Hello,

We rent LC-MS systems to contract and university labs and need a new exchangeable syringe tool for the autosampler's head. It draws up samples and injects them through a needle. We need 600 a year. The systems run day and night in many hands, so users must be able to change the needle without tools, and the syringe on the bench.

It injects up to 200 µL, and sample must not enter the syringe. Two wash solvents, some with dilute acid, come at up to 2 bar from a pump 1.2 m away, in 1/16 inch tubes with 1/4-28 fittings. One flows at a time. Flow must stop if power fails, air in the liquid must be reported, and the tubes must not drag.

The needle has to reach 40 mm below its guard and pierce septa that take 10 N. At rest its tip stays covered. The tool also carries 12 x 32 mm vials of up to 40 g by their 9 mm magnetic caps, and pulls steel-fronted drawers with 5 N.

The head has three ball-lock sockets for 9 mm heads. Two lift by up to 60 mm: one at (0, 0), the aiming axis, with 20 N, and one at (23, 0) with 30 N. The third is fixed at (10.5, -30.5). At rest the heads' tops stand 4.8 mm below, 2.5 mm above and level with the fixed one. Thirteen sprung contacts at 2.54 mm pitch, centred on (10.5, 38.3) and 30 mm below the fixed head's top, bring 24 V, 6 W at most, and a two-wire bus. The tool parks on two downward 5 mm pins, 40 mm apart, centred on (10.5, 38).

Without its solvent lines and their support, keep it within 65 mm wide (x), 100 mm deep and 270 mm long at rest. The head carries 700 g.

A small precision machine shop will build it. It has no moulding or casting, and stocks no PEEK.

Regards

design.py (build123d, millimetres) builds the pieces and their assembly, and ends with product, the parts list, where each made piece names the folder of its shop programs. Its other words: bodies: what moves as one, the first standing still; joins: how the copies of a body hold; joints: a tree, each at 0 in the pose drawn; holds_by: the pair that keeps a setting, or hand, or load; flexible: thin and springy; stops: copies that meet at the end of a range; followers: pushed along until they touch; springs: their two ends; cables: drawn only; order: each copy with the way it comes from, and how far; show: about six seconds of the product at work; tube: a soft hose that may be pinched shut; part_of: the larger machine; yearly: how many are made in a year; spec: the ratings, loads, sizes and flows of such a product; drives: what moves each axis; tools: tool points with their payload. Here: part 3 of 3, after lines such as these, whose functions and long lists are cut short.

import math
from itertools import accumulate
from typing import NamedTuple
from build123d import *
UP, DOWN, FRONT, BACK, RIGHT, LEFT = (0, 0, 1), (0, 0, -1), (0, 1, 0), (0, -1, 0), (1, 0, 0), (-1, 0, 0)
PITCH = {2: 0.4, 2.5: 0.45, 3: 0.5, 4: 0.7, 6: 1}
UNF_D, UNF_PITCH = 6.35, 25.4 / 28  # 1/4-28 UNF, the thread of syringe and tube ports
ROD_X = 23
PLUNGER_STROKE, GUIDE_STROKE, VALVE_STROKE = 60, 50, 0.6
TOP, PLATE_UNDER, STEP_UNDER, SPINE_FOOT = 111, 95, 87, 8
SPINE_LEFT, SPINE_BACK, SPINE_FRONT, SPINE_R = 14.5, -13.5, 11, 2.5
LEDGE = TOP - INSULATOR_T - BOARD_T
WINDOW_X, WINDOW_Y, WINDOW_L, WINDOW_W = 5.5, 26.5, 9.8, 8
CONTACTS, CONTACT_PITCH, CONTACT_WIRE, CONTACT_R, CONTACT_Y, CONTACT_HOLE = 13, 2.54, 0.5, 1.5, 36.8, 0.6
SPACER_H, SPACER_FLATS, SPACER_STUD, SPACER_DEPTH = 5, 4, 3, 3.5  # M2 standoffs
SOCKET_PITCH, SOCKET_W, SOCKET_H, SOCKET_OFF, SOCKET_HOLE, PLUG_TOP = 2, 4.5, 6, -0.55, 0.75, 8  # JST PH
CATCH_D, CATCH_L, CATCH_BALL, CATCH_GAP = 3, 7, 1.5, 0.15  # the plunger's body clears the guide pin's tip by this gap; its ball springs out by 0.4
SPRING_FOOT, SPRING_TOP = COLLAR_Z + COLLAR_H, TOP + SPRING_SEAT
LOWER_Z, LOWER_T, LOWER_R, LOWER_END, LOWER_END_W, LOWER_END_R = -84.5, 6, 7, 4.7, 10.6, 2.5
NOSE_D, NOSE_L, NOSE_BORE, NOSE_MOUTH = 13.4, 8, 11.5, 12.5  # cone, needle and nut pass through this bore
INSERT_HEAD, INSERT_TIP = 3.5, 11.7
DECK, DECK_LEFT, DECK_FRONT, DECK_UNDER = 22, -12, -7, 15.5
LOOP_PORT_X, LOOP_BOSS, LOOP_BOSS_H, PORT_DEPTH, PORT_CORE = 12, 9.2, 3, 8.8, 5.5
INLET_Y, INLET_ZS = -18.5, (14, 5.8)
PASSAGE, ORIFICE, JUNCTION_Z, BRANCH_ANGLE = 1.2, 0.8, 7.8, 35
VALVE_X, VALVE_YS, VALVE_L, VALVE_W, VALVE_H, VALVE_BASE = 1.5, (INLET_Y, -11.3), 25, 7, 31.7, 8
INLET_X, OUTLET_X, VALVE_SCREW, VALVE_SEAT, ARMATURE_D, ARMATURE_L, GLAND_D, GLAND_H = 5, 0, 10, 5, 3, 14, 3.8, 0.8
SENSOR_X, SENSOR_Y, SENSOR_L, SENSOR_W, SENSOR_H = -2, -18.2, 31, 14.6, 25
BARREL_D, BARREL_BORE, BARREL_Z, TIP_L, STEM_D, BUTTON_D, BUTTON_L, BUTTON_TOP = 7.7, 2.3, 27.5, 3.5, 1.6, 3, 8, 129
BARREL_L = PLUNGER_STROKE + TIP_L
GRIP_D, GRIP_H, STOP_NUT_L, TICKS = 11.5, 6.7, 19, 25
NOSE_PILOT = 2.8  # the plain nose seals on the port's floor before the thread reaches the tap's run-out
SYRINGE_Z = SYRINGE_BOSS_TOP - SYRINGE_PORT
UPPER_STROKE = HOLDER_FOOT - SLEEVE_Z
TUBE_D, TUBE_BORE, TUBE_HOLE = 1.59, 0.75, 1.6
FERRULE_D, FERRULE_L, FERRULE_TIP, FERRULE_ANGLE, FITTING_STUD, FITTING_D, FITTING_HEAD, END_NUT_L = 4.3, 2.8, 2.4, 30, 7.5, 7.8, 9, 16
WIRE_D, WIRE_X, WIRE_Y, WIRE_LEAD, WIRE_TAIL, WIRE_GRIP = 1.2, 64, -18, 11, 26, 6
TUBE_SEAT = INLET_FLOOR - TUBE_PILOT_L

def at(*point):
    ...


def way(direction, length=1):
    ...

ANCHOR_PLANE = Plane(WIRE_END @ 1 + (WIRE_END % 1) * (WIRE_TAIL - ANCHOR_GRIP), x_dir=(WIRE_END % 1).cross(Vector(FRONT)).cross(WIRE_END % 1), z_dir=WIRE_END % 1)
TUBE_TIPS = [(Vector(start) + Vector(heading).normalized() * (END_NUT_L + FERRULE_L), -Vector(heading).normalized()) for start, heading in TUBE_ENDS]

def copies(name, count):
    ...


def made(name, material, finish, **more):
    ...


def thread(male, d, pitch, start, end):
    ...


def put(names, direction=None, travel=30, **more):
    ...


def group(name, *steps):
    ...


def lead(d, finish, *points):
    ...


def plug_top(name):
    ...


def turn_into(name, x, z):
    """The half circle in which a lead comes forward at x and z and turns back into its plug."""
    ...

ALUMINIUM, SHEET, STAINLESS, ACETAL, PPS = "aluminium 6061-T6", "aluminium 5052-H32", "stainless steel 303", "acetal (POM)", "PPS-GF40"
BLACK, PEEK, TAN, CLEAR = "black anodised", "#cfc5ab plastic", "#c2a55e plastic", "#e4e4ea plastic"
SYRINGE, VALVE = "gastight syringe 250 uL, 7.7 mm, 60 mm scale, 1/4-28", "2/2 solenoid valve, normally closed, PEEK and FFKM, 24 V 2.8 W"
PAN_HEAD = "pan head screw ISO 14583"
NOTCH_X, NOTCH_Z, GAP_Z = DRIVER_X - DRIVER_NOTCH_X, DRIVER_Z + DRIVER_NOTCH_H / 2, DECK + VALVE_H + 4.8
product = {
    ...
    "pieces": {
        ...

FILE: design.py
        **made("Contact board", "FR4", "green plastic"),
        **made("Driver board", "FR4", "green plastic"),
        **made("Wire arm", ALUMINIUM, "aluminium"),
        **made("Support wire", "stainless spring steel 301", "stainless steel", flexible=True),
        **made("Anchor", ALUMINIUM, BLACK),
        "Syringe nose": {"bought": SYRINGE, "material": "stainless steel 316", "finish": "#55585c steel", "threads": [thread(True, UNF_D, UNF_PITCH, NOSE_PILOT, BARREL_Z - SYRINGE_Z - GRIP_H)]},
        "Syringe barrel": {"bought": SYRINGE, "material": "glass", "finish": "clear"},
        "Syringe stop nut": {"bought": SYRINGE, "material": "stainless steel 316", "finish": "stainless steel"},
        "Plunger": {"bought": SYRINGE, "material": "stainless steel 316", "finish": "stainless steel"},  # its sealing tip is PTFE
        "Needle": {"bought": "removable needle, 22 gauge x 57, blunt, flanged", "material": "stainless steel 316", "finish": "stainless steel"},
        "Valve body": {"bought": VALVE, "material": "PEEK", "finish": PEEK, "grams": 2},
        "Valve coil": {"bought": VALVE, "finish": "black plastic", "grams": 9},
        "Valve armature": {"bought": VALVE, "material": "stainless steel 430", "finish": "stainless steel", "grams": 0.8},
        "Valve seal": {"bought": "O-ring 1.5 x 1, FFKM (perfluoroelastomer)", "material": "rubber FFKM", "finish": "black rubber"},
        "Flow sensor": {"bought": "clamp-on optical liquid and bubble sensor for 1/16 inch tube, I2C, 5 V 0.03 W", "finish": "black plastic", "grams": 12},
        "Holding loop": {"bought": "FEP tube 1.59 x 0.75, heat-set coil, plain ends", "material": "PTFE", "finish": CLEAR, "flexible": True, "tube": TUBE_D},
        **{f"Solvent tube {k}": {"bought": "PFA tube 1.59 x 0.75", "material": "PTFE", "finish": CLEAR, "flexible": True, "tube": TUBE_D} for k in "AB"},
        "Sheath": {"bought": "clear heat-shrink sleeve 4 mm", "material": "PVC", "finish": "clear", "flexible": True},
        "Flag": {"bought": "adhesive marker flag", "material": "PET", "finish": "white plastic", "flexible": True},
        "Port nut": {"bought": "flangeless nut 1/4-28, short, PEEK", "material": "PEEK", "finish": TAN, "grams": 0.7, "threads": [thread(True, UNF_D, UNF_PITCH, FERRULE_L, FERRULE_L + FITTING_STUD)]},
        "End nut": {"bought": "flangeless nut 1/4-28, headless, PEEK", "material": "PEEK", "finish": "#a99a76 plastic", "grams": 0.6},
        "Ferrule": {"bought": "flangeless ferrule 1/16 inch, ETFE", "material": "PTFE", "finish": "#e3cb14 plastic"},
        "Vial magnet": {"bought": "ring magnet 10 x 7 x 3, neodymium, epoxy coated", "finish": "dark grey paint", "grams": 0.9},
        "Drawer magnet": {"bought": "MAGNET 10x2"},
        **{f"{name} {kind}": {"bought": f"JST PH {kind}, {poles} poles, 2 A", "material": "PA6", "finish": "white plastic"} for name, poles in (("Link", 4), ("Valve", 2), ("Sensor", 5)) for kind in ("socket", "plug")},
        "Spacer": {"bought": "male-female hexagon standoff M2 x 5 + 3, 4 across flats, brass", "material": "brass", "finish": "brass", "grams": 0.58,
                   "threads": [thread(True, 2, PITCH[2], -2 * PITCH[2], -SPACER_STUD), thread(False, 2, PITCH[2], SPACER_H, SPACER_H - SPACER_DEPTH)]},
        "Dowel": {"bought": "ISO2338 2x6", "material": "stainless steel 304", "finish": "stainless steel"},
        "Clinch nut": {"bought": "CLINCH M2.5"},
        "Guide catch": {"bought": "ball plunger M3 x 7, ball 1.5, stroke 0.4, 2 N or more, stainless", "material": "stainless steel 303", "finish": "stainless steel",
                        "threads": [thread(True, CATCH_D, PITCH[CATCH_D], 0, CATCH_L)]},
        **{name: {"bought": f"{kind} M{d} x {length}, hexalobular, A2", "material": "stainless steel 304", "finish": "stainless steel", "threads": [thread(True, d, PITCH[d], 0, -length)]}
           for name, kind, d, length in (("Rod screw", PAN_HEAD, 3, 10), ("Bracket screw", "flanged button head screw", 2.5, 5), ("Arm screw", PAN_HEAD, 2.5, 12))},
        "Bush screw": {"bought": "ISO10642 M2x6", "finish": "blackened steel"},
        "Insulator screw": {"bought": "ISO7380 M2.5x8", "finish": "blackened steel"},
        **{name: {"bought": size, "material": "stainless steel 304", "finish": "stainless steel"} for name, size in {
            "Manifold screw": "ISO10642 M3x20", "Valve screw": "ISO4762 M2x12", "Sensor screw": "ISO4762 M2.5x10",
            "Holder screw": "ISO4762 M2.5x8", "Clip screw": "ISO4762 M2.5x8", "Front cover screw": "ISO7380 M2.5x6", "Rear cover screw": "ISO7380 M2.5x6", "Board screw": "ISO4762 M2x4",
            "Coupling set screw": "ISO4026 M3x3", "Wire set screw": "ISO4026 M2.5x3", "Anchor set screw": "ISO4026 M3x6"}.items()},
    },
    "bodies": {
        "frame": ["Frame-1"],
        "plunger": ["Plunger-1", "Plunger coupling-1", "Coupling set screw-1"],
        "lower guide": ["Guide rod-1", "Guide head-1", "Guide pin-1", "Lower arm-1", "Rod screw-1", "Guide insert-1", "Vial magnet-1", "Bracket-1", "Magnet cap-1", "Drawer magnet-1", *copies("Bracket screw", 2)],
        "upper guide": ["Sleeve-1", "Sleeve cap-1", "Key pin-1", "Collar-1", "Upper arm-1", "Cone-1"],
        "armature 1": ["Valve armature-1"],
        "armature 2": ["Valve armature-2"],
    },

    "joins": [
        *[[copy, "Frame-1", "press"] for copy in (*copies("Parking pin", 2), "Lower bush-1", "Dowel-3", "Dowel-4")],
        *[[copy, "Manifold-1", "press"] for copy in copies("Dowel", 2)],
        *[[copy, "Front cover-1", "press"] for copy in copies("Clinch nut", 2)],  # clinched: the sheet flows into their groove
        ["Upper arm-1", "Sleeve-1", "press"], ["Lower arm-1", "Guide rod-1", "press"],
        ["Vial magnet-1", "Guide insert-1", "glue"], ["Magnet cap-1", "Bracket-1", "glue"], ["Drawer magnet-1", "Magnet cap-1", "glue"],
        # Threadlocker, which lets go under a tool; the other screws in metal take it too, but are not listed
        ["Fixed post-1", "Frame-1", "glue"], ["Guide head-1", "Guide rod-1", "glue"], ["Rod screw-1", "Guide rod-1", "glue"], ["Needle union-1", "Needle holder-1", "glue"],
        ["Guide pin-1", "Guide rod-1", "glue"], ["Key pin-1", "Sleeve cap-1", "glue"], ["Guide catch-1", "Frame-1", "glue"],
        *[[copy, "Contact board-1", "solder"] for copy in ("Link socket-1", *copies("Contact", CONTACTS))],
        *[[copy, "Driver board-1", "solder"] for copy in ("Link socket-2", "Sensor socket-1", *copies("Valve socket", 2))],
        # The plugs hold by their friction lock and pull out by hand
        *[[copy, copy.replace("plug", "socket"), "press"] for copy in ("Sensor plug-1", *copies("Link plug", 2), *copies("Valve plug", 2))],
        # A ferrule is wedged onto its tube by its nut; the loose end nuts only stick on theirs until they are screwed into the pump module
        *[[ferrule_copy, tube, "crimp"] for ferrule_copy, tube in zip(copies("Ferrule", 6), 2 * ("Solvent tube A-1", "Solvent tube B-1", "Holding loop-1"))],
        ["End nut-1", "Ferrule-4", "press"], ["End nut-2", "Ferrule-5", "press"],
        *[[flag_copy, f"Solvent tube {k}-1", "glue"] for flag_copy, k in zip(copies("Flag", 4), "ABAB")],  # wrapped round the tube and stuck to itself
    ],
    "joints": [
        {"name": "plunger", "type": "slide", "on": "frame", "moves": "plunger", "at": at(0, 0, BARREL_Z + BARREL_L), "axis": way(UP), "range": [0, PLUNGER_STROKE], "holds_by": ["Plunger-1", "Syringe barrel-1"]},
        {"name": "lower guide", "type": "slide", "on": "frame", "moves": "lower guide", "at": at(ROD_X, 0, SPINE_FOOT), "axis": way(UP), "range": [0, GUIDE_STROKE], "holds_by": "load"},  # the host's own drive holds it by its head
        {"name": "upper guide", "type": "slide", "on": "frame", "moves": "upper guide", "at": at(ROD_X, 0, SPINE_FOOT), "axis": way(UP), "range": [0, UPPER_STROKE]},
        *[{"name": f"valve {k + 1}", "type": "slide", "on": "frame", "moves": f"armature {k + 1}", "at": at(INLET_X, y, DECK + VALVE_BASE), "axis": way(UP), "range": [0, VALVE_STROKE]} for k, y in enumerate(VALVE_YS)],
    ],
    "followers": [{"joint": "upper guide", "between": ["Upper arm-1", "Lower arm-1"], "toward": -1}],
    "stops": [
        {"joint": "plunger", "at": 0, "between": ["Plunger-1", "Syringe nose-1"]},
        {"joint": "plunger", "at": PLUNGER_STROKE, "between": ["Plunger-1", "Syringe stop nut-1"]},
        {"joint": "lower guide", "at": 0, "between": ["Guide head-1", "Sleeve cap-1"]},
        {"joint": "lower guide", "at": GUIDE_STROKE, "between": ["Lower arm-1", "Upper arm-1"]},
        {"joint": "upper guide", "at": 0, "between": ["Sleeve cap-1", "Top bush-1"]},
        {"joint": "upper guide", "at": UPPER_STROKE, "between": ["Upper arm-1", "Needle holder-1"]},
    ],
    "springs": [{"copy": "Spring-1", "from": ["upper guide", at(ROD_X, 0, SPRING_FOOT)], "to": ["frame", at(ROD_X, 0, SPRING_TOP)]}],
    # Plunger and guide are moved by the host through their heads; the tool's only drives are its two solenoids.
    "drives": [{"joint": f"valve {k}", "by": [f"Valve coil-{k}", f"Valve armature-{k}"], "rated": 3, "peak": 3, "speed": 60} for k in (1, 2)],
    "tools": [{"on": "Guide insert-1", "at": at(0, 0, LOWER_Z - NOSE_L - INSERT_HEAD), "payload_kg": 0.04}],
    # 24 V, 0.3 A: from the host's head by contacts 1 and 2, fuse F1 and the link lead to the driver board; return by contacts 3, 4, 12 and 13.
    # 5 V, 10 mA on each board, from its own regulator: memory on the contact board; port expander and flow sensor on the driver board.
    # Valves 1 and 2, 0.12 A each: MOSFETs Q1 and Q2 with flyback diodes, sockets J2 and J3, a two-core lead each.
    # Flow sensor: two-wire bus and alarm line, socket J4, a five-core lead. There is no stop button: without power both valves shut.
    "cables": [
        *[lead(1.5, "red plastic", ((x, y, DECK + VALVE_H), UP), ((x, y + 4.8, GAP_Z), FRONT), ((x, -3, GAP_Z), FRONT), ((x + 0.5, SPINE_FRONT + 1, NOTCH_Z), FRONT), *turn_into(name, x + 0.5, NOTCH_Z))
          for name, x, y in (("valve 1", NOTCH_X + 0.6, VALVE_YS[0]), ("valve 2", NOTCH_X - 1.2, VALVE_YS[1]))],
        lead(1.8, "grey plastic", ((NOTCH_X - 2.7, SENSOR_Y + SENSOR_W / 2, NOTCH_Z), FRONT), ((NOTCH_X - 2.7, SPINE_FRONT + SPACER_H, NOTCH_Z), FRONT), *turn_into("sensor", NOTCH_X - 2.5, NOTCH_Z - 2.5)),
        lead(1.8, "black plastic", ((WINDOW_X, WINDOW_Y, LEDGE - PLUG_TOP), DOWN), ((WINDOW_X, WINDOW_Y, PLATE_UNDER), DOWN), ((-1.5, 28.5, 88), (-5, 1, 0)), ((-9, 31.2, 79), DOWN),
             ((-3, 31.2, 72.5), RIGHT), ((3, 31.2, 78.2), UP), (plug_top("link"), BACK)),  # its slack lets the contact board be lifted out and unplugged
    ],
    "order": [
        put("Frame-1"),
        put(["Lower bush-1", *copies("Parking pin", 2)], DOWN, 100),
        put(["Dowel-3", "Dowel-4"], LEFT),
        put("Fixed post-1", UP),
        put("Flow sensor-1", DOWN, 140),
        put(copies("Sensor screw", 2), DOWN, 140),
        group("sleeve", put("Sleeve-1"), put("Upper arm-1", DOWN)),
        put("@sleeve", DOWN, 130),
        put("Collar-1", UP, 80),
        put("Spring-1", UP, 80),
        put("Top bush-1", UP, 45),
        put(copies("Bush screw", 2), UP, 45),
        put("Sleeve cap-1", UP),
        put("Key pin-1", RIGHT),
        group("rod", put("Lower arm-1"), put("Guide rod-1", UP), put("Rod screw-1", DOWN), put("Bracket-1", BACK), put(copies("Bracket screw", 2), BACK, 40),
              put("Magnet cap-1", BACK), put("Drawer magnet-1", FRONT, 60)),
        put("@rod", DOWN, 200),
        put("Guide pin-1", LEFT, 45),
        put("Guide catch-1", RIGHT),
        put("Guide head-1", UP),
        group("driver", put("Driver board-1"), put(["Link socket-2", "Sensor socket-1", *copies("Valve socket", 2)], FRONT)),
        put(copies("Spacer", 3), FRONT, 40),
        put("@driver", path=[way(FRONT, 6), way(DOWN, 6), way(FRONT, 35)]),
        put(copies("Board screw", 3), FRONT, 40),
        group("manifold", put("Manifold-1"), put("Long plug-1", BACK), put(["Drilling plug-1", *copies("Dowel", 2)], LEFT), put(copies("Valve seal", 4), UP),
              *[put([f"Valve {part}-{k}" for part in ("body", "coil", "armature")], UP, 40) for k in (1, 2)], put(copies("Valve screw", 4), UP, 45),
              group("holder", put("Needle holder-1"), put("Needle union-1", UP, 50), put("Loop clip-1", LEFT), put("Clip screw-1", LEFT)),
              put("@holder", LEFT, 40), put(copies("Holder screw", 2), LEFT)),
        put("@manifold", LEFT, 70),
        put("Manifold screw-1", FRONT, 40),
        put("Wire arm-1", BACK),
        put("Arm screw-1", BACK, 40),
        put(["Link plug-2", "Sensor plug-1", *copies("Valve plug", 2)], FRONT),
        group("cover", put("Front cover-1"), put(copies("Clinch nut", 2), path=[way(DOWN, 3), way(BACK, 30)])),
        put("@cover", path=[way(DOWN, 4.5), way(FRONT, 40)]),
        put(copies("Front cover screw", 2), UP, 60),
        group("contacts", put("Contact board-1"), put("Link socket-1", DOWN), put("Insulator-1", UP), put(copies("Contact", CONTACTS), UP), put("Link plug-1", DOWN)),
        put("@contacts", UP, 50),
        put(copies("Insulator screw", 2), UP, 45),
        *[put(name, path=[way(DOWN, 18), way(FRONT, 50)]) for name in ("Ferrule-3", "Port nut-3")],
        put("Holding loop-1", in_place="threaded"),
        # The needle is changed the same way, without tools: insert, cone, nut and needle all come out downward.
        *[put(name, DOWN, 75) for name in ("Ferrule-6", "Needle-1", "Needle nut-1", "Cone-1")],
        group("insert", put("Guide insert-1"), put("Vial magnet-1", DOWN)),
        put("@insert", DOWN),
        put(["Syringe nose-1", "Syringe barrel-1", "Syringe stop nut-1", "Plunger-1"], UP, 140),
        put("Syringe cap-1", UP, 50),
        put("Plunger coupling-1", UP, 35),
        put("Coupling set screw-1", path=[way(RIGHT, 4), way(UP, 30)]),
        put("Rear cover-1", BACK, 40),
        put(copies("Rear cover screw", 2), LEFT),
        group("wire", put("Support wire-1"), put("Sheath-1", in_place="threaded"), put("Anchor-1", ANCHOR_PLANE.z_dir), put("Anchor set screw-1", ANCHOR_PLANE.x_dir)),
        put("@wire", path=[way(UP, WIRE_GRIP + 1), way(BACK, 60)]),
        put("Wire set screw-1", RIGHT),
        put(copies("Ferrule", 2), RIGHT, 50),
        put(copies("Port nut", 2), RIGHT, 50),
        *[put(f"Solvent tube {k}-1", in_place="threaded") for k in "AB"],
        *[put(f"{name}-{first + k}", -back, 40) for k, (_, back) in enumerate(TUBE_TIPS) for name, first in (("End nut", 1), ("Ferrule", 4))],
        put(copies("Flag", 4), in_place="wound"),
    ],
    "show": [{"move": {"lower guide": GUIDE_STROKE}, "seconds": 1.3}, {"move": {"plunger": PLUNGER_STROKE - 5}, "seconds": 1.3}, {"move": {"lower guide": 0}, "seconds": 0.9},
             {"move": {"lower guide": GUIDE_STROKE}, "seconds": 0.9}, {"move": {"plunger": 0}, "seconds": 1},
             {"move": {"valve 1": VALVE_STROKE}, "seconds": 0.2}, {"move": {"valve 1": 0, "valve 2": VALVE_STROKE}, "seconds": 0.2}, {"move": {"valve 2": 0, "lower guide": 0}, "seconds": 0.9}],
    "spec": {
        "grams": 520,
        "volts": 24, "watts": 6,
        "flows": [{"of": "water", "bar": 2, "in": at(TUBE_SEAT - 1, INLET_Y, z), "out": at(LOOP_PORT_X, 0, JUNCTION_Z - 1.5), "open": {f"valve {k + 1}": VALVE_STROKE},
                   "shut": {f"valve {k + 1}": 0}, "bore": TUBE_BORE} for k, z in enumerate(INLET_ZS)],
        "loads": [{"joint": "plunger", "newtons": 20}, {"joint": "lower guide", "newtons": 30}, {"in": "Manifold-1", "bar": 2}],
    },
}
